Harbour offices and river survey firms keep asking us for a small boat that maps the bed where weed chokes a water screw. I'd like you to design an uncrewed survey catamaran driven by air propellers. It's a mid-priced product, 30 a year. One person has to launch it, so 10 kg at most with the standard sounder and the lidar aboard. It has to pass our customers' pontoon gates, so 1.1 m wide at most over anything that sticks out. It travels in an estate car with no piece longer than 1.3 m, and goes from car to water in ten minutes.

It should survey for 10 hours at 1 m/s on one charge, make 2 m/s against a current, turn on the spot at the end of a line and work in 15 cm of water, fresh or salt, in air from -10 to +45 °C. The electronics need IP55. One hole in a float mustn't lose the boat, even with our heaviest instrument, 2 kg, where the sounder goes. The propellers need guarding against quay walls, and guards and sounder must take a 50 N knock. An outside switch and a lost radio link must each stop the propellers.

The sounder is 158 x 70 x 104 mm and 0.5 kg. It takes a 16 mm post, 35 mm deep, with an M4 cross bolt, and crews want to set its depth by hand over 25 mm. The lidar is a puck, 103 mm across, 72 deep and 590 g, held by one 1/4-20 screw between two pegs 88.9 mm apart; it has to see both banks. Add a video camera and RTK positioning. Crews already own 14.8 V chargers. We're a small-batch workshop: we can't laminate carbon, and these numbers won't pay for steel moulds.

**Design reasoning**

I start with weight on the water. The limit is 10 kg with the 0.5 kg sounder; I budget 8 kg and allow for 9.2. Swapping that for the 2 kg instrument adds 1.5 kg, so I size floats and legs for about 10.7 kg. The other cases are 20 N or so of thrust, a 50 N knock on a guard or on the sounder, and one flooded compartment.

**Two propellers or one**

I expect about 3 N of drag at 1 m/s. If it grows with the square of speed, 2 m/s needs 12 N, and waves will add to that, so I aim for 20 N. One 254 mm propeller giving all of it needs at least 20^1.5 / √(2 × 1.2 × 0.0507) = 256 W of ideal power. Two of the same size need 91 W each, 182 W together. Two also steer: with one stopped, the other gives 10 N × 0.34 m = 3.4 N m of turning moment, and reversing one turns the boat on the spot. A single propeller would need a rudder as well, and could not turn the boat without also driving it ahead. So I use two of opposite hand, 680 mm apart, on reversing controllers.

At about 55% efficiency, 91 W becomes 165 W at the shaft, or 0.2 N m at 8,000 rpm. A 630 rpm/V outrunner gives 0.015 N m per amp, so that is 13 A. The 0.3 N m peak is 20 A, inside the motor's 22 A and the controller's 40 A. No gearbox is needed: 14.8 V × 630 is 9,300 rpm unloaded. The propeller sits on the bell, and two stainless bearings carry it.

Each motor hangs on a 16 x 1 mm tube of 6061-T6. A 50 N fore-and-aft knock at the guard's outer edge acts 410 mm from the clamp: 20.5 N m over 166 mm³ is 123 MPa, against a yield of about 276. A knock at the top or bottom of the ring also twists the arm, with 50 × 0.143 = 7.2 N m. The split clamp's grip must carry most of that, because the 3 mm key bears on only 1 mm of tube wall.

The guard is a sintered PA12 ring on six 4 mm rods of 7075. Its wall is 2.2 mm with a bead round each edge, and it stands 10.8 mm off the blade tips. It guards the rim only, and only from a wall alongside, for its front edge stands just 5 mm ahead of the blade tips. From ahead, the blades are open. They can cut a hand that reaches in at launch, so before release each propeller needs a guard too fine for fingers ahead, astern and round the tips. That need is missed, and the model has no such guard: its slots, its distance from the blades and what it costs in thrust and weight have to be worked out and tested.

**Floats that survive a hole**

Each float is 1,130 mm long, 140 wide and 120 deep, and holds about 11 litres. As one open space, a single hole would take away one side's whole support and the boat would roll over. So three foam bulkheads and the two foot anchors part each float into six cells of about 2 litres at most. Small notches under the deck let the cells breathe to one membrane vent.

Solid foam would need a moulding tool. Printed floats would need joints across the hull. Two vacuum-formed ASA skins need only simple male tools, and 60 floats a year suit that. Forming asks for draft at stem and transom and for one flat seam. I put the seam at 104 mm, above the waterline, and lap the deck 8 mm over the hull's edge for the bond.

**Getting it in and out of the car**

Straight crossbars at deck height would be the simplest frame, but they would put the electronics in the spray. I use four identical bent legs, 20 x 1 mm tube, which lift the frame's underside to 315 mm above the keels. They are bent in T4 temper at 45 mm radius, both bends in one plane. With about 9 kg above the floats and a factor of two for waves, each leg carries 44 N at 292 mm: 12.9 N m over 270 mm³ is 48 MPa, against a yield of about 110.

A leg goes 40 mm into an acetal foot below and a milled aluminium socket above, with a snap button at each end. For transport I pull off only the floats. The rear legs cannot come out with the arms on, since the guard rings stand in their way; I accept that because they rarely need to.

The frame is a shallow box: a 1.2 mm plate above, a folded 1.2 mm tray below, and sockets, PA12 cross beams and the arm bracket between them. A single thick plate would carry the legs' moments in bending. Here the two skins carry them as push and pull, 24 mm apart.

**The pod**

Slow survey takes 47 W: 23 for the drives, 15 for the lidar box, 5 for navigation, 2 for the sounder and 2 in converters. Ten hours is 470 Wh. Two 14.8 V, 20 Ah packs hold 592 Wh and match the crews' chargers in voltage. I never join them. Each has its own fuse and feeds one drive through an electronic switch, and both switches need the outside main switch and the autopilot's arming line. Either one stops the propellers.

The packs lie forward to balance the drives and lidar aft. The controllers sit on an aluminium plate that closes an opening in the pod's floor, so their heat leaves from its underside. The same plate carries the sockets, all facing down.

The cover is formed ASA over a formed ABS base. Its skirt stops on the frame, which limits the squeeze: 8 mm of soft sponge in a 4.2 mm gap, or 48%. Two latches at mid-length hold it. Latches at bow and stern would press more evenly but would sit among the arms and the main switch. The price is that the bow lifts by an estimated 1 to 1.6 mm, which the tall sponge has to follow.

The lidar lies on its side behind its box, axis fore and aft, so its beams sweep both banks. The box's front panel is aluminium and cools the logger, camera and video transmitter. With three low fins it would run some 39 °C above still air; at +45 °C that makes 84 °C, which burns a hand, and sun on its black face would add more. So it has ten fins, 20 mm high, and 0.056 m² in all: at 5 W/m²K, 7 W warm it by about 25 °C. A white PA12 shield on the panel's own screws keeps hands and sun off the fins. Air enters its slots low down and leaves above, and the lens looks out through a hole.

The sounder hangs on a 16 mm tube in a PA12 clamp between two folded aluminium struts. A plunger sets three depths, 15 mm apart, and keeps the heading. At the top setting the sounder is 10 mm above the keels, so the boat can stand on its floats.

**Leads, assembly, service**

Motor leads hang in drip loops and run inside the arms; the sounder's lead runs up its post. The leads to the cover lie in slack loops, so it can be set down beside the pod.

I build the frame first and hang the sounder's strut under it, then add pod base, heat plate and battery tray, then the legs. The bonded floats push onto the legs, the drives are clamped on, the packs strapped in and the cover latched. Mast, sounder, outside plugs and propellers come last. Packs, cover, floats and sounder depth need no tools. The arms and the mast bracket need a hex key, and the arms a 5.5 mm spanner too.

**Against the brief**

- Mass, 10 kg: to be weighed. I budgeted 8.0 kg; the pieces add up to nearer 9.2, and the finger guards must fit in the last 0.8 kg.
- Width, 1.1 m: met, 967 mm over the guard beads.
- Longest piece, 1.3 m: met, 1,130 mm. Fit in the car isn't shown: without floats the rest is 967 mm wide and 710 high, and its sounder hangs 95 mm below the legs. It needs a cradle, not in the model yet, and the buyer's tailgate measured.
- Ten-minute set-up: to be timed.
- Ten hours at 1 m/s: 79% of the charge on my drag figure, before what the finger guards cost; to be tested, also at -10 °C, where the packs give less.
- 2 m/s and turning on the spot: to be tested.
- 15 cm of water: I expect about 70 mm of draught with the heavy instrument, plus 20 for the sounder at its lowest. To be tested. Salt is an open question: the motors and the bare aluminium heat and foot plates need a salt-spray test, and anodising if the plates corrode.
- One hole with 2 kg aboard: I estimate 13 mm between the water and the breathing notches, with the stern cell worst. That is thin, the finger guards' weight will take some of it, and it needs a flooding test with them on. A hole across a bulkhead or anchor opens two cells; that has to be worked out, and foam blocks added if the boat would be lost.
- 50 N knock: arm and post have margin. The post's worst place is an index hole at the clamp's mouth, at the lowest setting: 50 × 0.186 = 9.3 N m over 128 mm³ is 73 MPa, about 220 at the hole's edge, against 276. The ring should bend in as far as the blade tips' circle at about 60 N between spokes. Fore and aft, one spoke alone would bend (50 × 0.115 = 5.8 N m over 6.3 mm³, over 900 MPa), so the ring has to share the knock among them. I must still work out how far it does, and thicken the rods if they would yield. Ring, spokes, clamps and strut need a test.
- IP55: to be tested, first at the cover's bow. The motors are open, with varnished windings, and lie outside the rating.
- -10 to +45 °C: to be tested. I expect the lidar box's panel to reach about 70 °C in still air at +45 °C. The shield keeps hands off the fins, but a fingertip can still touch the lens's glass and the panel's bare 2 mm edge, and metal at 70 °C can burn. Before any boat is sold, the shield needs a lip over that edge, which the model lacks. The test has to show the panel's heat in full sun, and that the logger stands it.
- Both stops: provided in the circuit; to be tested.
- Sounder's fit (16 mm post, 35 mm deep, M4 bolt), 30 mm of depth setting for the 25 asked, lidar's fit (1/4-20 screw, pegs 88.9 mm apart), camera, positioning: met.
- 14.8 V charging: the voltage matches; the buyer has yet to confirm the chargers' end voltage and plug.
- Lidar on both banks: met at level and above. The guards' tops lie 25 mm below its axis, 340 mm out, so they shade some beams from 4° down, and more once the finger guards reach further ahead. That hides parts of a waterline nearer than about 6 m. Either the lidar must stand higher, or the buyer must say that no bank will be so near.
- No carbon, no steel moulds: met.
- Price: not costed; parts and labour must be priced before release.

design.py (build123d, millimetres) builds the pieces and their assembly, and ends with product, the parts list, where each made piece names the folder of its shop programs. Its other words: bodies: what moves as one, the first standing still; joins: how the copies of a body hold; joints: a tree, each at 0 in the pose drawn; cables: drawn only; order: each copy with the way it comes from, and how far; show: about six seconds of the product at work; in_place: wound, tied or threaded where it sits; yearly: how many are made in a year; spec: the ratings, loads, sizes and flows of such a product; drives: what moves each axis; tools: tool points with their payload; balances: it walks, flies, swims or balances. Part 1 of 3:

FILE: design.py
"""Air-propeller catamaran survey drone. x points to port, y aft, z up; the keels stand on z = 0."""

import functools
import itertools
import math

from build123d import *


SIDES = (1, -1)  # port, starboard
UP, DOWN = (Align.CENTER, Align.CENTER, Align.MIN), (Align.CENTER, Align.CENTER, Align.MAX)
CLEAR = {3: 3.4, 4: 4.5, 5: 5.5, 6: 6.6}  # clearance holes
INSERT_L = {3: 6, 4: 6, 5: 10}  # heat-set inserts, in holes of d + 1
CLINCH_HOLE, CLINCH_STANDOFF_HOLE = 5.4, 4.2  # M4 clinch nut, M3 clinch standoff

# Floats
FLOAT_X, DECK_Z, SEAM_Z = 350, 120, 104
FLOAT_ROWS = [  # y, half beam, keel, crown
    (-488, 6, 94, 108), (-483, 15, 72, 110), (-470, 26, 50, 113), (-440, 42, 26, 116), (-390, 55, 10, 119),
    (-320, 65, 2, 120), (-200, 70, 0, 120), (-40, 70, 0, 120), (120, 66, 0, 120), (300, 54, 4, 120),
    (460, 38, 14, 117), (600, 22, 28, 114), (630, 17, 32, 112), (642, 9, 38, 110)]
HULL_SECTION = [(1, 0), (0.97, 0.25), (0.9, 0.5), (0.75, 0.74), (0.46, 0.93), (0, 1)]  # shares of half beam and depth
DECK_SECTION = [(1, 0), (0.97, 0.45), (0.88, 0.76), (0.7, 0.91), (0.38, 0.98), (0, 1)]
FLOAT_WALL, HULL_WALL, FLOAT_DRAFT = 1.3, 1.4, 3
FLOAT_LAP, FLOAT_BOND, FLOAT_JOINT = 8, 0.2, 0.3  # the deck's skirt is bonded over the hull's edge with methacrylate; bond line, filled joints
HULL_OUTSIDE, HULL_INSIDE = FLOAT_WALL + FLOAT_BOND, FLOAT_WALL + FLOAT_BOND + HULL_WALL
# Three bulkheads and the two anchors part each float into six cells of 2.1 L at most, out of 11.2
BULKHEAD_Y, BULKHEAD_T = (-147, 0, 147), 10  # closed-cell foam, bonded all round; the first two are alike
BREATHER = 5
TUBE_WALL = 1

# Feet
FOOT_Y, FOOT_Z = 294, DECK_Z + 0.5
FOOT_D, FOOT_H, FOOT_SUNK, FOOT_NECK, FOOT_CHAMFER = 30, 24, 20, 26, 3
FOOT_FLANGE, FOOT_FLANGE_T, FOOT_DISH = 34, 3, 14
FOOT_PLATE_D, FOOT_PLATE_END, FOOT_PLATE_T, FOOT_SCREW_Y = 41, 17, 1.5, 23
FOOT_FLAT = 15.5  # from the axis to the flats that key a foot in its anchor
ANCHOR_L, ANCHOR_W, ANCHOR_T, ANCHOR_RIM = 116, 50, 1.5, 14  # a bulkhead with a rim, and a pad under the deck
ANCHOR_BOSS, ANCHOR_END, ANCHOR_SUNK, ANCHOR_GUSSET = 38, 14, 23, 60
VENT_Y, VENT_BOSS, VENT_WALL = 46, 21, 4  # a membrane vent aft of the rear foot; taken out, it drains the upturned float
ANCHOR_TAIL = 7  # the rear pad runs on so much further aft, to give the deck a full lap behind the vent

# Legs and their sockets
LEG_D, LEG_R, LEG_RUN, LEG_SLOPE, LEG_YAW, LEG_Z = 20, 45, 266, 28, 26, 328
LEG_BORE, LEG_IN, LEG_FREE = 20.25, 40, 26  # bore, engagement, from the upper bend's corner to the mouth; the bends' ovality ends outside
LEAD_IN = 0.8  # at the mouths of sockets
LEG_END_Z = FOOT_Z + FOOT_H - LEG_IN
LEG_RISE = LEG_Z - LEG_END_Z
LEG_KNEE = LEG_RISE - LEG_RUN * math.tan(math.radians(LEG_SLOPE))
BUTTON_D, BUTTON_HOLE, BUTTON_OUT, BUTTON_FOOT, BUTTON_TOP = 6, 6.3, 3.2, 29, 16  # snap buttons, from the leg's ends
CATCH_HOLE, CATCH_LEAD = 7, 0.4  # their holes in sockets and feet lie nearer the mouth, so that they snap before the leg bottoms
CATCH_X, CATCH_Z = LEG_IN - BUTTON_TOP - CATCH_LEAD, FOOT_H - LEG_IN + BUTTON_FOOT + CATCH_LEAD
SOCKET_L, SOCKET_W, SOCKET_H, SOCKET_R, SOCKET_WAIST, SOCKET_VENT = 44, 32, 23, 3, 12, 14
SOCKET_HOLES = [(x, y) for x in (7, 37) for y in (-13, 13)]

# Centre frame
FRAME_W, FRAME_L, FRAME_T, FLANGE_R = 198, 384, 1.2, 2
FLANGE_H = SOCKET_H + FRAME_T  # the plate lies on the flanges, under the pod's seal
TRAY_Z, PLATE_Z = LEG_Z - SOCKET_H / 2 - FRAME_T, LEG_Z + SOCKET_H / 2
FRAME_TOP = PLATE_Z + FRAME_T
TRAY_WINDOWS = [(22, -182, -146), (72, -122, 6), (39, 22, 175), (48, 102, 134)]  # half width, from y, to y; the last two give fingers room
PLATE_WINDOWS = [(62, -124, 122), (32, -170, 173)]
FINGER_HOLE, SWITCH_HOLE, SWITCH_Z = 14, 16.2, LEG_Z + 0.6
BEAM_W, BEAM_DUCT, STRUT_Y, PACK_Y = 10, 6, (40, 93), -78  # cross beams fill the frame over the sounder's strut and under the packs
BEAM_Y, BEAM_WINDOW, BEAM_WINDOWS = (*STRUT_Y, PACK_Y), 11, ((26, 36), (73, 22))  # height of their windows; x and length of each

# Air drives
DRIVE_X, DRIVE_Z, MOTOR_Y, ARM_Y = 340, 354, 210, 230
ARM_D, ARM_FROM, ARM_L, ARM_KEY_X = 16, 26, 336, 50
SPLIT, DOWEL_D, DOWEL_HOLE, DOWEL_L, DOWEL_OUT = 0.8, 3, 3.1, 10, 2  # gap of the split clamps and their keys
BUSH_BORE, BUSH_LIP, BUSH_L, BUSH_BARB = 9, 1.5, 6, 0.4  # guards the leads at the tubes' ends
SADDLE_L, CLAMP_W, CLAMP_T, CLAMP_SCREW, CAP_EAR = 48, 34, 10, 12.5, 5
TONGUE_W, TONGUE_Y, OUTRIGGER_T = 124, 176, 12
SADDLE_T, YOKE_T, YOKE_WINDOW = 14, 24, (2 * ARM_FROM, 21)  # the window passes a motor's plug
TONGUE_HOLES = [(x, 182) for x in (-52, -18, 18, 52)]
HUB_D, HUB_T, MOUNT_L, MOUNT_R, MOUNT_FLOOR, MOUNT_RELIEF = 48, 7, 28, 4, 6.4, (12, 2.5)
MOUNT_H = ARM_Y - MOTOR_Y - SPLIT / 2
MOUNT_TAPS = [(x, y) for x in (-9.5, 9.5) for y in (-CLAMP_SCREW, CLAMP_SCREW)]
MOUNT_TAP_DEPTH, COUNTERBORE, CAP_CHAMFER = 9, 6, 0.5
MOTOR_HOLES = [(9.5, 0), (-9.5, 0), (0, 12.5), (0, -12.5)]  # the 19 x 25 M3 cross of 35 mm outrunners
MOTOR_D, MOTOR_H, MOTOR_BASE, MOTOR_SHAFT, MOTOR_STUD = 42, 28, 4, 4, 18
STATOR_D, STATOR_Z, STATOR_H, STATOR_TUBE, BEARING_D, BEARING_W, BEARING_Z = 35, 7.5, 10, 12, 9, 4, (1, 17)
RING_D, RING_W, RING_T, RING_BOSS, RING_BACK = 280, 46, 2.2, 7.5, 8.5
RING_BEAD, RING_BEAD_W = 3.5, 3
SPOKES, SPOKE_D, SPOKE_HOLE, SPOKE_IN = 6, 4, 4.1, 7
SPOKE_L = (RING_D - HUB_D) / 2 + SPOKE_IN
PROP_PITCH, PROP_HUB, PROP_HUB_T = 140, 16, 8
BLADE_ROWS = [(4, 10, 4.5), (16, 14, 4), (32, 21, 3), (52, 26, 2.4), (76, 24, 2), (100, 19, 1.5), (118, 13, 1.1), (127, 6, 0.8)]  # radius, chord, thickness

# Pod: its outlines are offsets of one rectangle of corner centres
POD_W, POD_L, COVER_WALL = 150, 340, 2
COVER_Z = FRAME_TOP + 0.1  # the skirt's trimmed edge stops on the frame, which limits the gasket's squeeze and the cover's rocking
RIM_R, RIM_H, RIM_DRAFT, RIM_EDGE = 30, 14, 3, 4.5
HOOD_R, HOOD_DRAFT, SHOULDER_R = 21, 6, 8
ROOF_HALF, ROOF_ROWS = 100, [(-196, 85, 68), (-150, 95, 76), (-90, 101, 80), (0, 100, 74), (90, 98, 64), (196, 94, 50)]  # y, crown, edge
BEDDING = 0.2  # sealant under what stands on the roof
PUCK_AT, PUCK_D, PUCK_TOP = (45, -78), 54, 108
# The gasket is soft closed-cell EPDM sponge (15 kPa at 30%), tall enough to follow the cover where it bends up ahead of the latches
GASKET_R, GASKET_W, GASKET_T, GASKET_GAP = 23, 5, 8, 4.2  # drawn free, in the middle of its gap
KEY_W, KEY_H, KEY_NOTCH, KEY_Z = 5, 6, 10, 3.5  # a lug at the stern and a notch in the skirt let the cover on one way only
BASE_R, BASE_WELL_R, BASE_WALL, BASE_DRAFT, BASE_OPENING = 26.5, 14.5, 2, 6, (32, 100, 173, 6)
BASE_H = COVER_Z + RIM_H - COVER_WALL - GASKET_GAP - FRAME_TOP
FLOOR_Z = FRAME_TOP + BASE_WALL
LATCH_W, LATCH_T, LATCH_LIP_X, LATCH_RAMP = 24, 6, 95, (3, 0.8)
LATCH_JAW, LATCH_SCREW, LATCH_TRAVEL = 17, 35, 10.5  # latch and collar slide out clear of the cover and stay on their screws

# Inside the pod
PACK, PACK_X, PACK_LIFT, PACK_SEAT = (74, 190, 44), 41, 6.5, 1.5
POCKET, POCKET_LEAD = (78, 197), 3  # room for a pouch pack's scatter and swelling; height of the lead-in
STRAP_W, STRAP_T, STRAP_Y, RUNNER_Y, PACK_STOP, PACK_END = 20, 1.2, 66, 38, 15, 3
POD_SCREW_X, SEAL_WASHER = 72, (7, 4.5, 1)
PACK_SCREWS = [(s * POD_SCREW_X, PACK_Y + e * RUNNER_Y) for s in SIDES for e in SIDES]
HEAT_SCREWS = [(s * x, y) for s in SIDES for x, y in ((POD_SCREW_X, 52), (POD_SCREW_X, 112), (39.5, 170))]
HEAT_T, HEAT_PLATE, HEAT_WINDOW = 1.5, (80, 26, 180), (14, 40, 36, 88)
HEAT_TOP = FLOOR_Z + HEAT_T
ESC, ESC_X, ESC_Y = (26, 50, 10), 60, 146
PORT_X = 20  # each plug's ring has 18 or more free on two opposite sides
PORTS = {"port motor": (PORT_X, ESC_Y, 16), "starboard motor": (-PORT_X, ESC_Y, 16), "sounder": (PORT_X, 110, 12), "aerial": (-PORT_X, 110, 12),
         "switch": (0, 128, 12), "vent": (0, 163, 12)}  # x, y, thread
GLAND_H, GLAND_TAIL = 21, 8  # the main switch's cable is never unplugged, and enters by an M12 gland
PORT_TAIL, PORT_FLANGE, PORT_NOSE, PLUG_SEAT, PLUG_L = 12, 3, 9, 5, 36
CORD, CORD_GROOVE = 1, (1.3, 0.8)  # O-rings under the sockets' flanges; width and depth of their grooves
THICK_CORD, THICK_GROOVE, LIDAR_RING = 2, (2.6, 1.55), 10  # O-rings under the whip and the lidar
SWITCHES = {16: (2, 12, 15, 26, 7, (-4, 0, 4)), 12: (1.5, 9, 12, 18, 5, (-2.5, 2.5))}  # barrel: head's height, button, thread, body, tab, tabs' places
BOOT_L, BOOT_WALL = 24, 1  # seals the main switch's back
BOARD, BOARD_R, BOARD_Y, STANDOFF_H = (132, 72, 1.6), 3, 65, 8
BOARD_HOLES = [(-61, -31), (61, -31), (-61, 31), (61, 31), (0, -20), (0, 21)]
BOARD_Z = FLOOR_Z + STANDOFF_H
XT60, XT60_PITCH, XT60_PIN, XH_PITCH, XH_H = (15.8, 8.2, 24), 7.2, 4.2, 2.5, 10  # mated plugs and sockets
XT60_X, XT60_Y = 44, 28  # the packs plug in at the front, the drives at the rear, plus outboard
POWER_PLUGS = {f"J{k + 1}": (s * XT60_X, e * XT60_Y, s) for k, (s, e) in enumerate(((-1, -1), (1, -1), (-1, 1), (1, 1)))}  # x, y, side of plus
SIGNAL_PLUGS = {"J5": (-9, 30, 2), "J6": (8, 30, 4), "J7": (27, 30, 3), "J8": (-27, 30, 3), "J9": (9, -30, 12), "J10": (-21, -30, 5)}  # x, y, pins
PLUG_NAMES = {2: "Switch plug", 3: "Throttle plug", 4: "Sounder lead plug", 5: "Payload plug", 12: "Harness plug"}  # each kind of lead has its own size

# In and on the cover; heights are from the cover's lower edge
NAV_Z, NAV_T, POST_D, ROOF_INSERT_Z = 75, 2.5, 9, 99
MODULES = {"Autopilot": (22, -55, 44, 60, 14), "GNSS receiver": (-12, -135, 44, 54, 12), "Telemetry radio": (-52, -28, 28, 46, 12),
           "Control receiver": (-18, -20, 24, 36, 10)}  # x, y, width, length, depth
TAPE = (18, 28, 1)  # foam pads that seat the modules
TIE_W, TIE_T, TIE_Y = 3.6, 1.2, {"Autopilot": -49.5, "GNSS receiver": -127, "Telemetry radio": -28, "Control receiver": -13}  # a tie round each
CLIP_D, CLIP_W, CLIP_T, CLIP_SCREW = 8, 10, 1.2, 12  # a P-clip takes the pull of the leads from the hull
COMPASS, COMPASS_Z = (20, 20, 8), 91
DOME_AT, DOME_D, DOME_SHOULDER, DOME_TOP_D, DOME_TOP, DOME_WALL = (49, -142), 68, 163, 42, 200, 1.8
DOME_PCD, DOME_ANGLES = 52, (60, 180, 300)
DOME_SCREWS = [(DOME_AT[0] + DOME_PCD / 2 * math.cos(math.radians(a)), DOME_AT[1] + DOME_PCD / 2 * math.sin(math.radians(a))) for a in DOME_ANGLES]
RISER_D, RISER_TOP, HELIX_D, HELIX_H = 18, 130, 30, 56
WHIP_AT, WHIP_BASE_D, WHIP_Z, WHIP_L, WHIP_STUD = (-53, -76), 22, 101, 182, 34
BOX_W, BOX_FRONT, BOX_BACK, BOX_FLOOR, BOX_TOP, BOX_WALL, BOX_R = 124, 26, 140, 104, 234, 1.8, 6
BOX_DECK, BOX_FRAME, BOX_DUCT = (68, BOX_FRONT, 172), 9, (0, 82, 14)
STANDPIPE = 20  # the duct stands above the box's floor, so that no water runs down into the pod
BOX_SCREWS = [(s * 40, y) for s in SIDES for y in (42, 126)]
PANEL_T, PANEL_GAP, PANEL_GASKET_T, PANEL_LAND = 2, 2, 3, 8  # the aluminium panel presses the same soft sponge, and is the box's heat sink
FIN_X, FIN_W, FIN_L, FIN_H = range(-41, 50, 10), 2, 104, 20  # they pass either side of the studs
SHIELD_T, SHIELD_GAP, SHIELD_FOOT = 1.8, 2, 4  # wall, room ahead of the fins, and what the panel's screws clamp
PANEL_SCREWS = [(s * (BOX_W / 2 - 6), z) for s in SIDES for z in (BOX_FLOOR + 6, BOX_TOP - 6)]
LENS_AT, LENS_D, LENS_T, CAMERA = (-35, 176), 24, 2, (28, 28, 20)
LIDAR_Z, LIDAR_D, LIDAR_H, LIDAR_PAD, LIDAR_PEGS = 182, 103, 72, 3, 88.9  # 1/4-20 screw between two pegs, as on 16-beam pucks
LIDAR_WINDOW, LIDAR_THREAD = (19, 57), 6.35
LIDAR_PORT, RECORD_AT, BOX_HOLE = (-46, 124), (64, 128), 12.3  # the lidar's socket and the record switch
LOGGER, LOGGER_AT, VIDEO, VIDEO_AT = (66, 84, 22), (14, 0), (30, 26, 8), (-35, -32)  # bolted flat to the panel on heat paste
EAR_W, EAR_HOLE, EAR_T = 10, 5, 2.5  # their ears; from the case to the hole

# Mast
MAST_AT, MAST_D, MAST_FOOT, MAST_L, AERIAL_D, AERIAL_H = (-116, 24), 14, 318, 312, 28, 90
BRACKET_OUT, BRACKET_Y, BRACKET_Z, BRACKET_TOP = 128, (-8, 56), 311, 338
BRACKET_SCREW_Y, BRACKET_GRIP = (10, STRUT_Y[0]), (8.8, 4.8)  # into a clinch nut and a cross beam
COLLAR_Y, COLLAR_LIP, COLLAR_SCREW_Y, COLLAR_SCREW = (-8, 48), 4, 0, 30

# Sounder and its strut
STRUT_T, STRUT_X, STRUT_LEAN, STRUT_FLANGE, STRUT_BAR = 2, 44, 8, 19, 10
STRUT_TOP, STRUT_DROP = (20, 100), 141
STRUT_SCREWS = [(s * (STRUT_X + 10), y) for s in SIDES for y in STRUT_Y]
POLE_Y, POLE_L, POLE_CLAMP_Y, SLEEVE_D, SLEEVE_H, CLAMP_BAR_H = 128, 170, (82, 174), 25, 40, 12
SOUNDER, SOUNDER_Z, SOUNDER_NOSE, SOUNDER_SOCKET = (70, 158, 104), 10, 55, 35
POLE_Z, POLE_BORE = SOUNDER_Z + SOUNDER[2] - SOUNDER_SOCKET, 16.4
POLE_BOLT_Z, NECK_W = 18, 22  # a cross bolt holds and clocks the sounder: from the pole's foot; between its spot faces
INDEX_Z, INDEX_PITCH, INDEX_COUNT, INDEX_HOLE = 24, 15, 3, 4.2  # a plunger sets the depth and the heading
PLUNGER_D, PLUNGER_THREAD, PLUNGER_PIN, PLUNGER_WALL = 8, 15, 4, 5
STOP_D, STOP_H = 28, 12  # a collar on the pole's top keeps it from falling out


def at(origin, z=(0, 0, 1), x=None):
    """A place with its z axis along z."""
    return Location(Plane(origin, x_dir=x or ((0, 1, 0) if z[0] else (1, 0, 0)), z_dir=z))


def window(half, y0, y1, radius=6, mode=Mode.ADD):
    with Locations((0, (y0 + y1) / 2)):
        RectangleRounded(2 * half, y1 - y0, radius, mode=mode)


def bar(a, b, width):
    a, b = Vector(a), Vector(b)
    SlotCenterPoint((a + b) / 2, b, width)


def insert_hole(d):
    """A hole for a heat-set insert, downward from the current places."""
    Cylinder((d + 1) / 2, INSERT_L[d] + 1.5, align=DOWN, mode=Mode.SUBTRACT)


def make_tube(d, length):
    with BuildPart() as tube:
        with BuildSketch():
            Circle(d / 2)
            Circle(d / 2 - TUBE_WALL, mode=Mode.SUBTRACT)
        extrude(amount=length)
    return tube.part


# ---------------------------------------------------------------- floats

def faired(rows, count):
    """Rows at even steps, on curves that pass through the given ones and never overshoot them."""
    steps = [math.hypot(b[0] - a[0], 3 * max(abs(v - u) for u, v in zip(a[1:], b[1:]))) for a, b in zip(rows, rows[1:])]
    rates = [[(v - u) / h for u, v in zip(a, b)] for a, b, h in zip(rows, rows[1:], steps)]
    slopes = [rates[0], *([2 * p * q / (p + q) if p * q > 0 else 0 for p, q in zip(a, b)] for a, b in zip(rates, rates[1:])), rates[-1]]
    out = []
    for i in range(count):
        s, k = i * sum(steps) / (count - 1), 0
        while k < len(steps) - 1 and s > steps[k]:
            s, k = s - steps[k], k + 1
        t, h = s / steps[k], steps[k]
        out.append([(1 + 2 * t) * (1 - t) ** 2 * a + t * (1 - t) ** 2 * h * p + t * t * (3 - 2 * t) * b + t * t * (t - 1) * h * q
                    for a, b, p, q in zip(rows[k], rows[k + 1], slopes[k], slopes[k + 1])])
    return out


def float_rows(inset):
    """The faired rows of a surface so far inside the float's own."""
    rows, out = faired([(y, half, keel - HULL_OUTSIDE, crown) for y, half, keel, crown in FLOAT_ROWS], 40), []
    for k, (y, *sizes) in enumerate(rows):
        a, b = rows[max(k - 1, 0)], rows[min(k + 1, len(rows) - 1)]
        along = inset * ((k == 0) - (k == len(rows) - 1))
        slopes = [(q - p) / (b[0] - a[0]) for p, q in zip(a[1:], b[1:])]
        out.append((y + along, *(v + slope * along + way * inset * math.hypot(1, slope) for v, slope, way in zip(sizes, slopes, (-1, 1, -1)))))
    return [out[0], *(row for row in out[1:] if row[0] > out[0][0] + 0.5)]  # a deep surface starts aft of the stem's first rows


@functools.cache
def float_body(side, inset=0, past=0):
    """The float above (1) or below (-1) its seam, or a surface so far inside it; past: how far it runs on beyond the seam."""
    bow, stern, over = FLOAT_ROWS[0][0], FLOAT_ROWS[-1][0], past + 2
    flare = over * math.tan(math.radians(FLOAT_DRAFT))
    with BuildPart() as body:
        for y, half, keel, crown in float_rows(inset):
            rake = math.radians(side * FLOAT_DRAFT * (2 * y - bow - stern) / (stern - bow))  # the sections lean, so that stem and transom have draft
            port = [Vector(half * u, ((crown if side > 0 else keel) - SEAM_Z) * v) for u, v in (DECK_SECTION if side > 0 else HULL_SECTION)]
            points = port + [Vector(-p.X, p.Y) for p in port[-2::-1]]
            step = port[1] - port[0]
            with BuildSketch(Plane((0, y, SEAM_Z), x_dir=(1, 0, 0), z_dir=(0, -math.cos(rake), -math.sin(rake)))):
                with BuildLine():
                    add(Edge.make_spline(points, [Vector(step.X / 2, way * step.Y) for way in SIDES], parameters=list(range(len(points))), scale=False))
                    Polyline(points[-1], (-half - flare, -side * over), (half + flare, -side * over), points[0])
                make_face()
        loft()
        split(bisect_by=Plane.XY.offset(SEAM_Z - side * past), keep=Keep.TOP if side > 0 else Keep.BOTTOM)
    return body.part


def lozenge(middle, end):
    """The outline of a foot plate: a round middle, drawn out to the two screws."""
    lean = math.asin((middle - end) / 2 / FOOT_SCREW_Y)
    a = (middle / 2 * math.cos(lean), middle / 2 * math.sin(lean))
    b = (end / 2 * math.cos(lean), FOOT_SCREW_Y + end / 2 * math.sin(lean))
    with BuildSketch(mode=Mode.PRIVATE) as outline:
        with BuildLine():
            for s in SIDES:
                ThreePointArc((s * a[0], -s * a[1]), (s * middle / 2, 0), (s * a[0], s * a[1]))
                Line((s * a[0], s * a[1]), (s * b[0], s * b[1]))
                ThreePointArc((s * b[0], s * b[1]), (0, s * (FOOT_SCREW_Y + end / 2)), (-s * b[0], s * b[1]))
                Line((-s * b[0], s * b[1]), (-s * a[0], s * a[1]))
        make_face()
    return outline.sketch


def make_float_hull():
    with BuildPart() as hull:
        add(float_body(-1, HULL_OUTSIDE))
        add(float_body(-1, HULL_INSIDE, 1), mode=Mode.SUBTRACT)
    return hull.part


def deck_openings():
    with BuildSketch(mode=Mode.PRIVATE) as openings:
        with Locations((0, FOOT_Y), (0, -FOOT_Y)):
            add(lozenge(ANCHOR_BOSS + 2 * FLOAT_JOINT, ANCHOR_END + 2 * FLOAT_JOINT))
        with Locations((0, FOOT_Y + VENT_Y)):
            Circle(VENT_BOSS / 2 + FLOAT_JOINT)
    return openings.sketch


def make_float_deck():
    with BuildPart() as deck:
        add(float_body(1, 0, FLOAT_LAP))
        add(float_body(1, FLOAT_WALL, FLOAT_LAP + 1), mode=Mode.SUBTRACT)
        extrude(deck_openings(), amount=FOOT_Z, dir=(0, 0, 1), mode=Mode.SUBTRACT)
    return deck.part


def bulkhead_outline(y):
    """The float's inside at y, in arcs; its origin lies on the seam."""
    with BuildSketch(mode=Mode.PRIVATE) as outline:
        with BuildLine():
            ends = []
            for side, section, inset in ((1, DECK_SECTION, FLOAT_WALL), (-1, HULL_SECTION, HULL_INSIDE)):
                a, b = next((a, b) for a, b in itertools.pairwise(float_rows(inset)) if b[0] > y)
                _, half, keel, crown = (p + (q - p) * (y - a[0]) / (b[0] - a[0]) for p, q in zip(a, b))
                port = [(half * u, ((crown if side > 0 else keel) - SEAM_Z) * v) for u, v in section]
                points = port + [(-x, z) for x, z in port[-2::-1]]
                for k in range(0, len(points) - 2, 2):
                    ThreePointArc(*points[k:k + 3])
                ends.append(half)
            for s in SIDES:
                Line(*((s * half, 0) for half in ends))
        make_face()
        with Locations((0, DECK_Z - FLOAT_WALL - SEAM_Z)):
            Circle(BREATHER / 2, mode=Mode.SUBTRACT)
    return outline.sketch


def make_bulkhead(y):
    with BuildPart() as bulkhead:
        extrude(bulkhead_outline(y), amount=BULKHEAD_T, dir=(0, 0, 1))
    return bulkhead.part


def float_slice(y, inset, size):
    """What lies in a box that hangs from the deck at y, so far inside the float's skins."""
    with BuildPart(mode=Mode.PRIVATE) as part:
        for side, skin in ((1, FLOAT_WALL), (-1, HULL_INSIDE)):
            if side > 0 or size[2] > DECK_Z - SEAM_Z:
                with BuildPart():
                    with Locations((0, y, DECK_Z)):
                        Box(*size, align=DOWN)
                    add(float_body(side, skin + inset, -side * FLOAT_JOINT), mode=Mode.INTERSECT)
    return part.part


def make_anchor(end):
    """The front (-1) or rear (1) foot's seat, in the float's frame."""
    y, wide, gap, tail = end * FOOT_Y, 2 * DECK_Z, FLOAT_BOND, ANCHOR_TAIL if end > 0 else 0
    with BuildPart() as anchor:
        add(float_slice(y, gap, (wide, ANCHOR_RIM, DECK_Z)))
        for e in SIDES:
            add(float_slice(y + e * (ANCHOR_RIM + ANCHOR_T) / 2, gap + ANCHOR_T, (wide, ANCHOR_RIM, DECK_Z)), mode=Mode.SUBTRACT)
        with BuildPart():
            add(float_slice(y + tail / 2, gap, (ANCHOR_W, ANCHOR_L + tail, 8)))
            add(float_slice(y + tail / 2, gap + ANCHOR_T + 0.5, (ANCHOR_W + 2, ANCHOR_L + tail + 2, 9)), mode=Mode.SUBTRACT)
        with BuildSketch(Plane((0, y, FOOT_Z))):
            add(lozenge(ANCHOR_BOSS, ANCHOR_END))
        extrude(amount=-INSERT_L[5] - 3)
        with BuildSketch(Plane((0, y, FOOT_Z - INSERT_L[5]), x_dir=(0, 1, 0), z_dir=(1, 0, 0))):
            Polygon((-FOOT_SCREW_Y - 6, 0), (0, -ANCHOR_GUSSET), (FOOT_SCREW_Y + 6, 0), align=None)
        extrude(amount=ANCHOR_T / 2, both=True)
        with Locations(at((ANCHOR_W / 2 - 3, y, DECK_Z - 6), (0, 1, 0))):
            Cylinder(BREATHER / 4, ANCHOR_T, mode=Mode.SUBTRACT)
        with Locations((0, y, FOOT_Z)):
            Cylinder(FOOT_NECK / 2 + 2.5, ANCHOR_SUNK, align=DOWN)
            Cylinder(FOOT_NECK / 2 + 0.15, FOOT_SUNK + 0.5, align=DOWN, mode=Mode.SUBTRACT)
            with Locations((0, FOOT_SCREW_Y), (0, -FOOT_SCREW_Y)):
                insert_hole(5)
        with BuildSketch(Plane((0, y, FOOT_Z))):
            Circle(FOOT_FLANGE / 2 + 0.2)
            Rectangle(2 * FOOT_FLAT + 0.3, ANCHOR_L, mode=Mode.INTERSECT)
        extrude(amount=-FOOT_FLANGE_T, mode=Mode.SUBTRACT)
        if end > 0:
            with Locations((0, y + VENT_Y, FOOT_Z)):
                Cylinder(VENT_BOSS / 2, VENT_WALL + 3, align=DOWN)
                Hole(6.15, 2 * VENT_WALL)
            with BuildSketch(Plane((0, y + VENT_Y, FOOT_Z - VENT_WALL))):  # the vent's nut is bonded in
                RegularPolygon(7.65, 6, major_radius=False)
            extrude(amount=-3, mode=Mode.SUBTRACT)
    return anchor.part


def foot_flats():
    """Two pairs of flats: one keys the foot under a front leg, the other under a rear one."""
    with BuildSketch(mode=Mode.PRIVATE) as flats:
        Rectangle(2 * FOOT_FLAT, 2 * FOOT_FLANGE, rotation=LEG_YAW)
        Rectangle(2 * FOOT_FLAT, 2 * FOOT_FLANGE, rotation=-LEG_YAW, mode=Mode.INTERSECT)
    return flats.sketch


def make_leg_foot():
    r, bore, floor = FOOT_D / 2, LEG_BORE / 2, FOOT_H - LEG_IN
    with BuildPart() as foot:
        with BuildSketch(Plane.XZ):
            Polygon((0, -FOOT_SUNK), (FOOT_NECK / 2 - LEAD_IN, -FOOT_SUNK), (FOOT_NECK / 2, LEAD_IN - FOOT_SUNK), (FOOT_NECK / 2, -FOOT_FLANGE_T),
                    (FOOT_FLANGE / 2, -FOOT_FLANGE_T), (FOOT_FLANGE / 2, 0), (r, 0), (r, FOOT_H - FOOT_CHAMFER), (r - FOOT_CHAMFER, FOOT_H),
                    (bore + LEAD_IN, FOOT_H), (bore, FOOT_H - LEAD_IN), (bore, floor), (0, floor), align=None)
        revolve(axis=Axis.Z)
        extrude(foot_flats(), amount=LEG_IN, both=True, mode=Mode.INTERSECT)
        with Locations(at((r, 0, CATCH_Z), (1, 0, 0))):  # the snap button's hole, dished for a finger
            CounterSinkHole(CATCH_HOLE / 2, FOOT_DISH / 2, r, 90)
    return foot.part


def make_foot_plate():
    with BuildPart() as plate:
        with BuildSketch():
            add(lozenge(FOOT_PLATE_D, FOOT_PLATE_END))
            Circle(FOOT_D / 2 + 0.5, mode=Mode.SUBTRACT)
            with Locations((0, FOOT_SCREW_Y), (0, -FOOT_SCREW_Y)):
                Circle(CLEAR[5] / 2, mode=Mode.SUBTRACT)
        extrude(amount=FOOT_PLATE_T)
    return plate.part


# ---------------------------------------------------------------- legs and frame

def leg_place(s, e, z):
    """On the axis of a foot, with x toward the frame."""
    yaw = math.radians(LEG_YAW)
    return at((s * FLOAT_X, e * FOOT_Y, z), x=(-s * math.cos(yaw), -e * math.sin(yaw), 0))


CORNERS = [(s, e) for s in SIDES for e in SIDES]
SOCKETS = [leg_place(s, e, LEG_Z) * Location((LEG_RUN + LEG_FREE, 0, 0)) for s, e in CORNERS]
STUDS = [tuple((p * Location(hole)).position)[:2] for p in SOCKETS for hole in SOCKET_HOLES] + TONGUE_HOLES
FINGER_HOLES = [tuple((p * Location((CATCH_X, 0))).position)[:2] for p in SOCKETS]


def make_leg():
    end = LEG_RUN + LEG_FREE + LEG_IN
    with BuildPart() as leg:
        with BuildLine(Plane.XZ) as path:
            FilletPolyline((0, 0), (0, LEG_KNEE), (LEG_RUN, LEG_RISE), (end, LEG_RISE), radius=LEG_R)
        with BuildSketch():
            Circle(LEG_D / 2)
            Circle(LEG_D / 2 - TUBE_WALL, mode=Mode.SUBTRACT)
        sweep(path=path.line)
        with Locations(at((0, 0, BUTTON_FOOT), (1, 0, 0)), at((end - BUTTON_TOP, 0, LEG_RISE), (0, 0, -1))):
            Cylinder(BUTTON_HOLE / 2, LEG_D, align=UP, mode=Mode.SUBTRACT)
    return leg.part


def socket_outline():
    with BuildSketch(mode=Mode.PRIVATE) as outline:
        with Locations((SOCKET_L / 2, 0)):
            RectangleRounded(SOCKET_L, SOCKET_W, SOCKET_R)
            with GridLocations(0, 2 * SOCKET_WAIST + SOCKET_W / 2, 1, 2):
                RectangleRounded(20, SOCKET_W / 2, 6, mode=Mode.SUBTRACT)
    return outline.sketch


def make_leg_socket():
    with BuildPart() as socket:
        extrude(socket_outline(), amount=SOCKET_H / 2, both=True)
        with Locations(at((0, 0, 0), (-1, 0, 0))):
            CounterSinkHole(LEG_BORE / 2, LEG_BORE / 2 + LEAD_IN, LEG_IN, 90)
            Hole(SOCKET_VENT / 2, SOCKET_L)
        with Locations(*SOCKET_HOLES):
            Hole(CLEAR[3] / 2)
        with Locations((CATCH_X, 0)):
            Cylinder(CATCH_HOLE / 2, SOCKET_H, align=DOWN, mode=Mode.SUBTRACT)
    return socket.part


FLAT_X, FLAT_Y = FRAME_W / 2 - 2 * FRAME_T, FRAME_L / 2 - 2 * FRAME_T  # where the tray's bends begin
MOUTH = SOCKETS[0].position
SIDE_FLANGE = MOUTH.Y - (FLAT_X - MOUTH.X) / math.tan(math.radians(LEG_YAW))  # half lengths, out to the sockets' mouths
FRONT_FLANGE = MOUTH.X - (FLAT_Y - MOUTH.Y) * math.tan(math.radians(LEG_YAW))
FLANGE_FLAT, FLANGE_HOLE = FLANGE_H - 2 * FRAME_T, LEG_Z - TRAY_Z - 2 * FRAME_T
FLANGES = {  # place of the bend's start with y outward, half length, holes
    "front": (Location((0, -FLAT_Y, 0), 180), FRONT_FLANGE, [(0, FLANGE_HOLE + SWITCH_Z - LEG_Z, SWITCH_HOLE)]),
    "port": (Location((FLAT_X, 0, 0), -90), SIDE_FLANGE, [(0, FLANGE_HOLE, CLINCH_HOLE), *((-y, FLANGE_HOLE, CLEAR[4]) for y in BEAM_Y)]),
    "starboard": (Location((-FLAT_X, 0, 0), 90), SIDE_FLANGE,
                  [(BRACKET_SCREW_Y[0], FLANGE_HOLE, CLINCH_HOLE), *((y, FLANGE_HOLE, CLEAR[4]) for y in BEAM_Y)])}


def frame_outline():
    quarter = [(FLAT_X, SIDE_FLANGE), (FRONT_FLANGE, FLAT_Y)]
    half = quarter + [(-x, y) for x, y in quarter[::-1]]
    Polygon(*half, *[(-x, -y) for x, y in half], align=None)


def tray_floor():
    with BuildSketch(mode=Mode.PRIVATE) as floor:
        frame_outline()
        for opening in TRAY_WINDOWS:
            window(*opening, mode=Mode.SUBTRACT)
        for places, d in ((STUDS, CLEAR[3]), (FINGER_HOLES, FINGER_HOLE), (STRUT_SCREWS, CLEAR[4])):
            with Locations(*places):
                Circle(d / 2, mode=Mode.SUBTRACT)
    return floor.sketch


def flange(length, thickness, angle, leg, holes):
    """A sheet's bend, of one thickness inside, and the flat beyond it: along x, rising from y = 0. Holes: along, from the bend's end, d."""
    with BuildPart(mode=Mode.PRIVATE) as bent:
        with BuildSketch(Plane.XZ):
            Rectangle(length, thickness, align=(Align.CENTER, Align.MIN))
        revolve(axis=Axis((0, 0, 2 * thickness), (1, 0, 0)), revolution_arc=angle)
        with BuildSketch(Plane(Location((0, 0, 2 * thickness), (angle, 0, 0)) * Location((0, 0, -2 * thickness)))) as flat:
            Rectangle(length, leg, align=(Align.CENTER, Align.MIN))
            fillet(flat.vertices().group_by(Axis.Y)[-1], FLANGE_R)
            for x, y, d in holes:
                with Locations((x, y)):
                    Circle(d / 2, mode=Mode.SUBTRACT)
        extrude(amount=thickness)
    return bent.part


def make_frame_tray():
    with BuildPart() as tray:
        extrude(tray_floor(), amount=FRAME_T)
        for place, half, holes in FLANGES.values():
            add(place * flange(2 * half, FRAME_T, 90, FLANGE_FLAT, holes))
    return tray.part


def make_frame_plate():
    with BuildPart() as plate:
        with BuildSketch():
            pod_outline(RIM_R)
            with Locations((0, POD_L / 2 + RIM_R)):
                Rectangle(KEY_W + 2, 7, mode=Mode.SUBTRACT)
            for opening in PLATE_WINDOWS:
                window(*opening, mode=Mode.SUBTRACT)
            for places, d in ((STUDS, 3), (PACK_SCREWS + HEAT_SCREWS, CLINCH_HOLE)):
                with Locations(*places):
                    Circle(d / 2, mode=Mode.SUBTRACT)
        extrude(amount=FRAME_T)
    return plate.part


BEAM_END = FRAME_W / 2 - FRAME_T
BEAM_ENDS = [at((s * BEAM_END, 0, SOCKET_H / 2), (s, 0, 0)) for s in SIDES]
BEAM_FEET = [at((x, 0, 0), (0, 0, -1)) for x, y in STRUT_SCREWS if y == STRUT_Y[0]]


def make_cross_beam():
    """It stands between tray and plate, from flange to flange."""
    with BuildPart() as beam:
        Box(2 * BEAM_END, BEAM_W, SOCKET_H, align=UP)
        chamfer(beam.edges().filter_by(Axis.Y), 2)  # clear of the tray's bends
        with BuildSketch(Plane.XZ):
            for x, length in BEAM_WINDOWS:
                with Locations((x, SOCKET_H / 2), (-x, SOCKET_H / 2)):
                    SlotOverall(length, BEAM_WINDOW)
        extrude(amount=BEAM_W, both=True, mode=Mode.SUBTRACT)
        with Locations(*BEAM_ENDS, *BEAM_FEET):
            insert_hole(4)
        with Locations(at((0, 0, SWITCH_Z - TRAY_Z - FRAME_T), (0, 1, 0))):
            Hole(BEAM_DUCT / 2)
    return beam.part


# ---------------------------------------------------------------- air drives

SADDLE_SCREWS = [(x, y) for x in (7 - SADDLE_L / 2, SADDLE_L / 2 - 7) for y in (-CLAMP_SCREW, CLAMP_SCREW)]
SADDLE_Z = DRIVE_Z - SPLIT / 2


def make_arm_bracket():
    """Origin: on the boat's middle, level with the legs' sockets."""
    top, low, arm = SADDLE_Z - LEG_Z, -SOCKET_H / 2, DRIVE_Z - LEG_Z
    under_rim, rim = SOCKET_H / 2 - 1, POD_L / 2 + RIM_R
    with BuildPart() as bracket:
        with BuildSketch():
            window(TONGUE_W / 2, TONGUE_Y, FLAT_Y, 3)
        extrude(amount=SOCKET_H / 2, both=True)
        with Locations(*[((a[0] + b[0]) / 2, TONGUE_Y) for a, b in zip(TONGUE_HOLES, TONGUE_HOLES[1:])]):
            Box(22, 24, SOCKET_H - 6, mode=Mode.SUBTRACT)  # lightening pockets
        with BuildSketch(Plane.YZ):  # the cover's key
            key = COVER_Z + KEY_H - LEG_Z
            Polygon((FLAT_Y - 1, -2), (rim + 2, under_rim - 4), (rim + 2, key), (rim - 3, key), (rim - 3, under_rim), (FLAT_Y - 1, under_rim), align=None)
        extrude(amount=KEY_W / 2, both=True)
        for s in SIDES:
            with BuildSketch(Plane.YZ.offset(s * ARM_KEY_X)):
                Polygon((FLAT_Y - 2, low), (FLAT_Y + 12, low), (ARM_Y + 12, top - YOKE_T), (ARM_Y + 12, top - 2), (ARM_Y - 14, top - 2),
                        (ARM_Y - 24, under_rim), (FLAT_Y - 2, under_rim), align=None)
            extrude(amount=OUTRIGGER_T / 2, both=True)
        saddles = [(s * ARM_KEY_X, ARM_Y) for s in SIDES]
        with BuildSketch(Plane.XY.offset(top)):
            with Locations(*saddles):
                RectangleRounded(SADDLE_L, CLAMP_W, 4)
        extrude(amount=-SADDLE_T)
        with BuildSketch(Plane((0, ARM_Y, top))):  # the yoke takes the arms' moments from saddle to saddle; the phases rise through it
            Rectangle(2 * ARM_KEY_X + OUTRIGGER_T, CLAMP_W)
            RectangleRounded(*YOKE_WINDOW, 3, mode=Mode.SUBTRACT)
        extrude(amount=-YOKE_T)
        with Locations(*[(x, y, top) for x, y in saddles]):
            Cylinder(DOWEL_HOLE / 2, (ARM_D - SPLIT) / 2 + DOWEL_L - DOWEL_OUT, align=DOWN, mode=Mode.SUBTRACT)
            with Locations(*SADDLE_SCREWS):
                Hole(CLEAR[3] / 2)
        with BuildSketch(Plane.XY.offset(top - SADDLE_T)):  # traps for the inner nuts
            with Locations(*saddles), Locations(*SADDLE_SCREWS):
                RegularPolygon(2.9, 6, major_radius=False)
        extrude(amount=SADDLE_T - YOKE_T, mode=Mode.SUBTRACT)
        with Locations(at((0, ARM_Y, arm), (1, 0, 0))):
            Hole(ARM_D / 2)
        with Locations(*TONGUE_HOLES):
            Hole(CLEAR[3] / 2)
    return bracket.part


def clamp_cap(length, screws):
    """The loose half of a split clamp; its split face lies on z = 0."""
    with BuildPart() as cap:
        with BuildSketch():
            RectangleRounded(length, CLAMP_W, MOUNT_R)
        extrude(amount=CLAMP_T)
        chamfer(cap.faces().sort_by(Axis.Z)[-1].edges(), CAP_CHAMFER)
        with Locations(at((0, 0, -SPLIT / 2), (1, 0, 0))):
            Hole(ARM_D / 2)
        with Locations(*[(x, y, CLAMP_T) for x, y in screws]):
            CounterBoreHole(CLEAR[3] / 2, COUNTERBORE / 2, CLAMP_T - CAP_EAR)
    return cap.part


def make_arm_cap():
    return clamp_cap(SADDLE_L, SADDLE_SCREWS)


def make_mount_cap():
    return clamp_cap(MOUNT_L, MOUNT_TAPS)


def make_motor_arm():
    with BuildPart() as arm:
        add(make_tube(ARM_D, ARM_L))
        with Locations(at((0, 0, ARM_KEY_X - ARM_FROM), (0, 1, 0)), at((0, 0, DRIVE_X - ARM_FROM), (1, 0, 0))):  # for the keys
            Hole(DOWEL_HOLE / 2)
    return arm.part


SPOKE_WAYS = [(math.sin(2 * math.pi * k / SPOKES), math.cos(2 * math.pi * k / SPOKES), 0) for k in range(SPOKES)]
DOWEL_FLOOR = ARM_Y - MOTOR_Y - ARM_D / 2 + DOWEL_OUT - DOWEL_L


def radial(way, radius, z):
    return at((way[0] * radius, way[1] * radius, z), way, (0, 0, 1))


def make_motor_mount():
    """The motor sits on z = 0; the arm runs along x."""
    with BuildPart() as mount:
        Cylinder(HUB_D / 2, HUB_T, align=UP)
        with BuildSketch():
            RectangleRounded(MOUNT_L, CLAMP_W, MOUNT_R)
        extrude(amount=MOUNT_H)
        with Locations(at((0, 0, ARM_Y - MOTOR_Y), (1, 0, 0))):
            Hole(ARM_D / 2)
        Cylinder(MOUNT_RELIEF[0] / 2, MOUNT_RELIEF[1], align=UP, mode=Mode.SUBTRACT)  # room for the shaft's end
        with Locations((0, 0, MOUNT_H)):
            Hole(DOWEL_HOLE / 2, MOUNT_H - DOWEL_FLOOR)
            with Locations(*MOTOR_HOLES):
                CounterBoreHole(CLEAR[3] / 2, COUNTERBORE / 2, MOUNT_H - MOUNT_FLOOR)
            with Locations(*MOUNT_TAPS):
                Hole(1.5, MOUNT_TAP_DEPTH)
        with Locations(*[radial(way, HUB_D / 2, HUB_T / 2) for way in SPOKE_WAYS]):
            Hole(SPOKE_HOLE / 2, SPOKE_IN)
    return mount.part


def make_spoke():
    with BuildPart() as spoke:
        Cylinder(SPOKE_D / 2, SPOKE_L, align=UP)
    return spoke.part


def make_guard_ring():
    """In the motor mount's frame."""
    with BuildPart() as ring:
        with BuildSketch(Plane.XZ):
            with Locations(((RING_D - RING_T) / 2, RING_BACK - RING_W / 2)):
                Rectangle(RING_T, RING_W - RING_BEAD_W)
                with Locations((RING_BEAD / 2, 0)), GridLocations(0, RING_W - RING_BEAD_W, 1, 2):
                    RectangleRounded(RING_T + RING_BEAD, RING_BEAD_W, 1)
        revolve(axis=Axis.Z)
        with Locations(*[radial(way, (RING_D - RING_T) / 2, HUB_T / 2) for way in SPOKE_WAYS]):
            Cylinder(RING_BOSS / 2, RING_BOSS, align=DOWN)
            Hole(SPOKE_HOLE / 2 + 0.05, RING_BOSS + 1)
    return ring.part


def make_motor_base():
    with BuildPart() as base:
        with BuildSketch():
            Circle(STATOR_D / 2)
            with PolarLocations(STATOR_D / 2, 4, 45):
                Circle(6, mode=Mode.SUBTRACT)
            with Locations(*MOTOR_HOLES):
                Circle(1.5, mode=Mode.SUBTRACT)
        extrude(amount=MOTOR_BASE)
        Cylinder(STATOR_TUBE / 2, BEARING_Z[1] + BEARING_W, align=UP)
        Hole(BEARING_D / 2 - 0.6)
        for z, length in ((0, BEARING_Z[0] + BEARING_W), (BEARING_Z[1], BEARING_W)):
            with Locations((0, 0, z)):
                Cylinder(BEARING_D / 2, length, align=UP, mode=Mode.SUBTRACT)
    return base.part


def make_motor_stator():
    with BuildPart() as stator:
        with BuildSketch(Plane.XY.offset(STATOR_Z)):
            Circle(STATOR_D / 2)
            Circle(STATOR_D / 2 - 1.2, mode=Mode.SUBTRACT)
            with PolarLocations(STATOR_D / 2, 12, 15):
                Rectangle(4, 1.6, mode=Mode.SUBTRACT)
            with PolarLocations(12, 12):
                Rectangle(9, 2.4)
            Circle(9)
            Circle(STATOR_TUBE / 2, mode=Mode.SUBTRACT)
        extrude(amount=STATOR_H)
        with PolarLocations(12.8, 12), Locations(at((0, 0, STATOR_Z + STATOR_H / 2), (1, 0, 0))):  # a coil on each tooth
            Box(4.6, STATOR_H + 5, 6)
    return stator.part


def make_motor_bell():
    r, lid, front = MOTOR_D / 2, MOTOR_H - 3, BEARING_Z[1] + BEARING_W
    shaft, groove = MOTOR_SHAFT / 2, BEARING_Z[0]
    with BuildPart() as bell:
        with BuildSketch(Plane.XZ):
            Polygon((0, -1), (shaft, -1), (shaft, groove - 0.65), (1.6, groove - 0.65), (1.6, groove), (shaft, groove), (shaft, front),
                    (2.7, front), (2.7, lid - 2.5), (r - 1.2, lid - 2.5), (r - 1.2, MOTOR_BASE + 0.5), (r, MOTOR_BASE + 0.5), (r, lid - 1.5),
                    (r - 1.5, lid), (7, lid), (7, MOTOR_H), (3, MOTOR_H), (3, MOTOR_H + MOTOR_STUD - 0.6), (2.4, MOTOR_H + MOTOR_STUD),
                    (0, MOTOR_H + MOTOR_STUD), align=None)
        revolve(axis=Axis.Z)
        with Locations((0, 0, lid)), PolarLocations(13.5, 6):
            Hole(4.5, 3)
        with Locations((0, 0, STATOR_Z + STATOR_H / 2)), PolarLocations(STATOR_D / 2 + 1.4, 14):  # magnets
            Box(2.2, 6, STATOR_H + 1)
    return bell.part


def make_ring(outer, inner, height):
    with BuildPart() as ring:
        Cylinder(outer / 2, height, align=UP)
        Hole(inner / 2)
    return ring.part


def make_motor_clip():
    with BuildPart() as clip:
        add(make_ring(7, 3.2, 0.6))
        with Locations((2.5, 0)):
            Box(5, 2.6, 2, mode=Mode.SUBTRACT)
    return clip.part


def make_propeller(hand):
    """It pulls toward +z when it turns about +z (hand 1) or the other way (hand -1)."""
    with BuildPart() as propeller:
        Cylinder(PROP_HUB / 2, PROP_HUB_T, align=UP)
        for s in SIDES:
            for radius, chord, thick in BLADE_ROWS:
                pitch = min(math.atan2(PROP_PITCH, 2 * math.pi * radius), math.radians(10 + 1.2 * radius))
                nose = (-s * hand * math.cos(pitch), 0, math.sin(pitch))
                with BuildSketch(Plane((0, s * radius, PROP_HUB_T / 2), x_dir=nose, z_dir=(0, s * hand, 0))):
                    with BuildLine():
                        for face in SIDES:
                            Bezier((-chord / 2, 0), (chord / 4, face * thick), (chord / 2, 0))
                    make_face()
            loft()
        Hole(3.05)
    return propeller.part


# ---------------------------------------------------------------- pod

def pod_outline(radius, mode=Mode.ADD):
    RectangleRounded(POD_W + 2 * radius, POD_L + 2 * radius, radius, mode=mode)


@functools.cache
def roof(inset):
    """All that lies under the crowned roof."""
    with BuildPart() as under:
        for y, crown, edge in ROOF_ROWS:
            left, right = (-ROOF_HALF, edge - 1.15 * inset), (ROOF_HALF, edge - 1.15 * inset)
            with BuildSketch(Plane.XZ.offset(-y)):
                with BuildLine():
                    ThreePointArc(left, (0, crown - inset), right)
                    Polyline(right, (ROOF_HALF, -RIM_H), (-ROOF_HALF, -RIM_H), left)
                make_face()
        loft()
    return under.part


@functools.cache
def cover_body(inset, below=0):
    """The cover's outside, or a surface so far inside it; below: how far the skirt runs on past the lower edge."""
    with BuildPart() as body:
        with BuildSketch():
            pod_outline(HOOD_R - inset)
        extrude(amount=PUCK_TOP, taper=HOOD_DRAFT)
        add(roof(inset), mode=Mode.INTERSECT)
        fillet(body.faces().sort_by(Axis.Z)[-1].edges(), SHOULDER_R - inset)
        with BuildPart():
            with BuildSketch(Plane.XY.offset(-below)):
                pod_outline(RIM_R - inset + below * math.tan(math.radians(RIM_DRAFT)))
            rim = extrude(amount=RIM_H - inset + below, taper=RIM_DRAFT)
            fillet(rim.faces().sort_by(Axis.Z)[-1].edges(), RIM_EDGE - inset)
        with BuildPart():
            with BuildSketch(Plane((*PUCK_AT, PUCK_TOP - 30))):
                Circle(PUCK_D / 2 + 2 - inset)
            puck = extrude(amount=30 - inset, taper=HOOD_DRAFT)
            fillet(puck.faces().sort_by(Axis.Z)[-1].edges(), RIM_EDGE - inset)
    return body.part


ROOF_HOLES = [(p, CLEAR[4]) for p in DOME_SCREWS + BOX_SCREWS] + [(DOME_AT, RISER_D + 1), (WHIP_AT, CLEAR[6]), (BOX_DUCT[:2], BOX_DUCT[2])]


def make_pod_cover():
    with BuildPart() as cover:
        add(cover_body(0))
        add(cover_body(COVER_WALL, 1), mode=Mode.SUBTRACT)
        for place, d in ROOF_HOLES:
            with Locations(place):
                Hole(d / 2)
        with Locations(at((0, POD_L / 2 + RIM_R, KEY_Z), (0, 1, 0))):
            Hole(KEY_NOTCH / 2, 2 * COVER_WALL)
    return cover.part


@functools.cache
def base_body(inset, below=0):
    """The base's upper side, or a surface so far under it: a well inside a raised rim."""
    with BuildPart() as body:
        with BuildSketch(Plane.XY.offset(-below)):
            pod_outline(BASE_R - inset + below * math.tan(math.radians(BASE_DRAFT)))
        extrude(amount=BASE_H - inset + below, taper=BASE_DRAFT)
        with BuildSketch(Plane.XY.offset(BASE_H - inset)):
            pod_outline(BASE_WELL_R + inset)
        extrude(amount=BASE_WALL - BASE_H, taper=BASE_DRAFT, mode=Mode.SUBTRACT)
        floor, top = body.faces().filter_by(Axis.Z).sort_by(Axis.Z)[-2:]
        fillet(floor.edges(), 1.5 + inset)
        fillet(body.faces().filter_by(Axis.Z).sort_by(Axis.Z)[-1].edges(), 2.8 - inset)
    return body.part


def make_pod_base():
    with BuildPart() as base:
        add(base_body(0))
        add(base_body(BASE_WALL, 1), mode=Mode.SUBTRACT)
        with BuildSketch():
            window(*BASE_OPENING)
            with Locations(*PACK_SCREWS, *HEAT_SCREWS):
                Circle(CLEAR[4] / 2)
        extrude(amount=BASE_H, both=True, mode=Mode.SUBTRACT)
    return base.part


def make_cover_gasket():
    with BuildPart() as gasket:
        with BuildSketch():
            pod_outline(GASKET_R)
            pod_outline(GASKET_R - GASKET_W, Mode.SUBTRACT)
        extrude(amount=GASKET_T)
    return gasket.part

RIM_OUT, LEDGE_Z = POD_W / 2 + RIM_R + 0.6, COVER_Z + RIM_H


def make_cover_latch():
    """A clip over the cover's ledge and under the frame. Origin: on the frame's side, at the thumb screw."""
    out, lip, ledge, low = RIM_OUT - FRAME_W / 2, LATCH_LIP_X - FRAME_W / 2, LEDGE_Z - LEG_Z, TRAY_Z - LEG_Z
    with BuildPart() as latch:
        with BuildSketch(Plane.XZ):
            Polygon((-LATCH_JAW, low - LATCH_T + 2), (out + 1, low - LATCH_T + 1), (out + LATCH_T, low), (out + LATCH_T, ledge + 1), (out + 1, ledge + LATCH_T),
                    (lip, ledge + LATCH_T), (lip, ledge + LATCH_RAMP[1]), (lip + LATCH_RAMP[0], ledge), (out, ledge), (out, 8), (0, 8), (0, low),
                    (1.5 - LATCH_JAW, low), (-LATCH_JAW, low - 0.8), align=None)
        extrude(amount=LATCH_W / 2, both=True)
        with Locations(at((0, 0, 0), (1, 0, 0))):
            Hole(CLEAR[4] / 2)
    return latch.part


def make_battery_tray():
    """Origin: on the pod's floor, between the packs."""
    width, length = 2 * PACK_X + POCKET[0], POCKET[1]
    with BuildPart() as tray:
        with Locations(*[(s * PACK_X + e * (PACK[0] / 2 - 5), 0, PACK_LIFT) for s, e in CORNERS]):  # ribbed rails, with slots for the straps
            Box(10, length + 2, 2, align=DOWN)
            Box(3, length + 2, PACK_LIFT, align=DOWN)
        with Locations(*[(0, e * STRAP_Y, PACK_LIFT - 2) for e in SIDES]):
            Box(width, STRAP_W + 2, STRAP_T + 0.6, align=DOWN, mode=Mode.SUBTRACT)
        with Locations((0, RUNNER_Y), (0, -RUNNER_Y)):
            Box(width + 2 * PACK_END, 12, PACK_STOP, align=UP)
        with GridLocations(0, length + PACK_END, 1, 2):
            Box(width, PACK_END, PACK_STOP, align=UP)
        with Locations((PACK_X, 0, PACK_LIFT), (-PACK_X, 0, PACK_LIFT)):
            Box(*POCKET, PACK_STOP, align=UP, mode=Mode.SUBTRACT)
        for s in SIDES:
            with BuildSketch(Plane((s * PACK_X, 0, PACK_STOP - POCKET_LEAD))):
                Rectangle(*POCKET)
            extrude(amount=POCKET_LEAD, taper=-25, mode=Mode.SUBTRACT)
        with Locations(*[(x, y - PACK_Y, PACK_LIFT) for x, y in PACK_SCREWS]):
            CounterBoreHole(CLEAR[4] / 2, 4.2, PACK_LIFT - PACK_SEAT)
    return tray.part


def make_block(size, radius=2):
    """A cased unit that stands on z = 0."""
    with BuildPart() as block:
        Box(*size, align=UP)
        fillet(block.edges().filter_by(Axis.Z), radius)
        chamfer(block.faces().sort_by(Axis.Z)[-1].edges(), radius / 2)
    return block.part


def make_battery_strap():
    with BuildPart() as strap:
        with BuildSketch(Plane.XZ):
            with Locations((0, PACK[2] / 2 - 1)):
                RectangleRounded(PACK[0] + 2 * STRAP_T, PACK[2] + 2 + 2 * STRAP_T, STRAP_T)
                Rectangle(PACK[0], PACK[2] + 2, mode=Mode.SUBTRACT)
        extrude(amount=STRAP_W / 2, both=True)
    return strap.part


STANDOFFS = [(x, y + BOARD_Y) for x, y in BOARD_HOLES]


def make_heat_plate():
    x0, y0, width, y1 = HEAT_WINDOW
    with BuildPart() as plate:
        with BuildSketch():
            window(*HEAT_PLATE, 8)
            with Locations((x0 + width / 2, 0), (-x0 - width / 2, 0)):
                window(width / 2, y0, y1, mode=Mode.SUBTRACT)
            for places, d in ((HEAT_SCREWS, CLEAR[4]), (STANDOFFS, CLINCH_STANDOFF_HOLE), *(([p[:2]], p[2] + 0.3) for p in PORTS.values())):
                with Locations(*places):
                    Circle(d / 2, mode=Mode.SUBTRACT)
        extrude(amount=HEAT_T)
    return plate.part


def make_power_board():
    with BuildPart() as board:
        with BuildSketch():
            RectangleRounded(*BOARD[:2], BOARD_R)
            with Locations(*BOARD_HOLES):
                Circle(1.6, mode=Mode.SUBTRACT)
            with Locations(*[plug[:2] for plug in POWER_PLUGS.values()]), GridLocations(XT60_PITCH, 0, 2, 1):
                Circle(XT60_PIN / 2 + 0.15, mode=Mode.SUBTRACT)
        extrude(amount=BOARD[2])
    return board.part


def make_power_plug():
    # Each of the board's plugs is drawn as one with its socket; only the socket is soldered, and the plug pulls out
    with BuildPart() as plug:
        Box(*XT60, align=UP)
        chamfer(plug.edges().filter_by(Axis.Z).group_by(Axis.X)[0], 2.4)  # the key, on the side of minus
        with Locations((0, XT60[1] / 2, 16), (0, -XT60[1] / 2, 16)), Locations((0, 0, 0), (0, 0, 2.5), (0, 0, 5)):
            Box(9, 0.8, 1, mode=Mode.SUBTRACT)
        with GridLocations(XT60_PITCH, 0, 2, 1):
            Cylinder(XT60_PIN / 2, BOARD[2] + 1.5, align=DOWN)
    return plug.part


def make_signal_plug(pins):
    with BuildPart() as plug:
        Box(XH_PITCH * (pins + 1), 5.8, 7, align=UP)
        Box(XH_PITCH * (pins + 0.4), 4.2, XH_H, align=UP)
    return plug.part


def cord_groove(bore, size=CORD_GROOVE):
    """An O-ring's groove, above a face that seats on z = 0."""
    with BuildPart(mode=Mode.PRIVATE) as groove:
        Cylinder(bore / 2 + size[0], size[1], align=UP)
        Hole(bore / 2)
    return groove.part


def make_o_ring(bore, cord=CORD):
    with BuildPart() as ring:
        Torus((bore + cord) / 2, cord / 2)
    return ring.part


def make_cable_bush():
    """Its lip seats on a tube's end at z = 0."""
    with BuildPart() as bush:
        Cylinder(ARM_D / 2 - TUBE_WALL, BUSH_L / 2, align=DOWN)
        with Locations((0, 0, -BUSH_L)):
            Cone(ARM_D / 2 - TUBE_WALL - BUSH_BARB, ARM_D / 2 - TUBE_WALL + BUSH_BARB, BUSH_L / 2, align=UP)
        Cylinder(ARM_D / 2, BUSH_LIP, align=UP)
        Hole(BUSH_BORE / 2)
        fillet(bush.faces().sort_by(Axis.Z)[-1].edges(), 1)
    return bush.part


def make_tape_pad():
    with BuildPart() as pad:
        Box(*TAPE, align=UP)
    return pad.part


def make_bulkhead_socket(thread):
    """A sealed, keyed socket: its flange seats on z = 0 and its nose looks toward +z."""
    with BuildPart() as socket:
        Cylinder(thread / 2, PORT_TAIL, align=DOWN)
        Cylinder(thread / 2 + 2.5, PORT_FLANGE, align=UP)
        Cylinder(thread / 2, PORT_FLANGE + PORT_NOSE, align=UP)
        chamfer(socket.faces().sort_by(Axis.Z)[-1].edges(), 0.6)
        add(cord_groove(thread), mode=Mode.SUBTRACT)
        with Locations((0, 0, PORT_FLANGE + PORT_NOSE)):
            with PolarLocations(thread / 5, 3):
                Hole(0.9, 7)
            with Locations((-thread / 3, 0)):
                Box(1.2, 1.6, 7, align=DOWN, mode=Mode.SUBTRACT)
    return socket.part
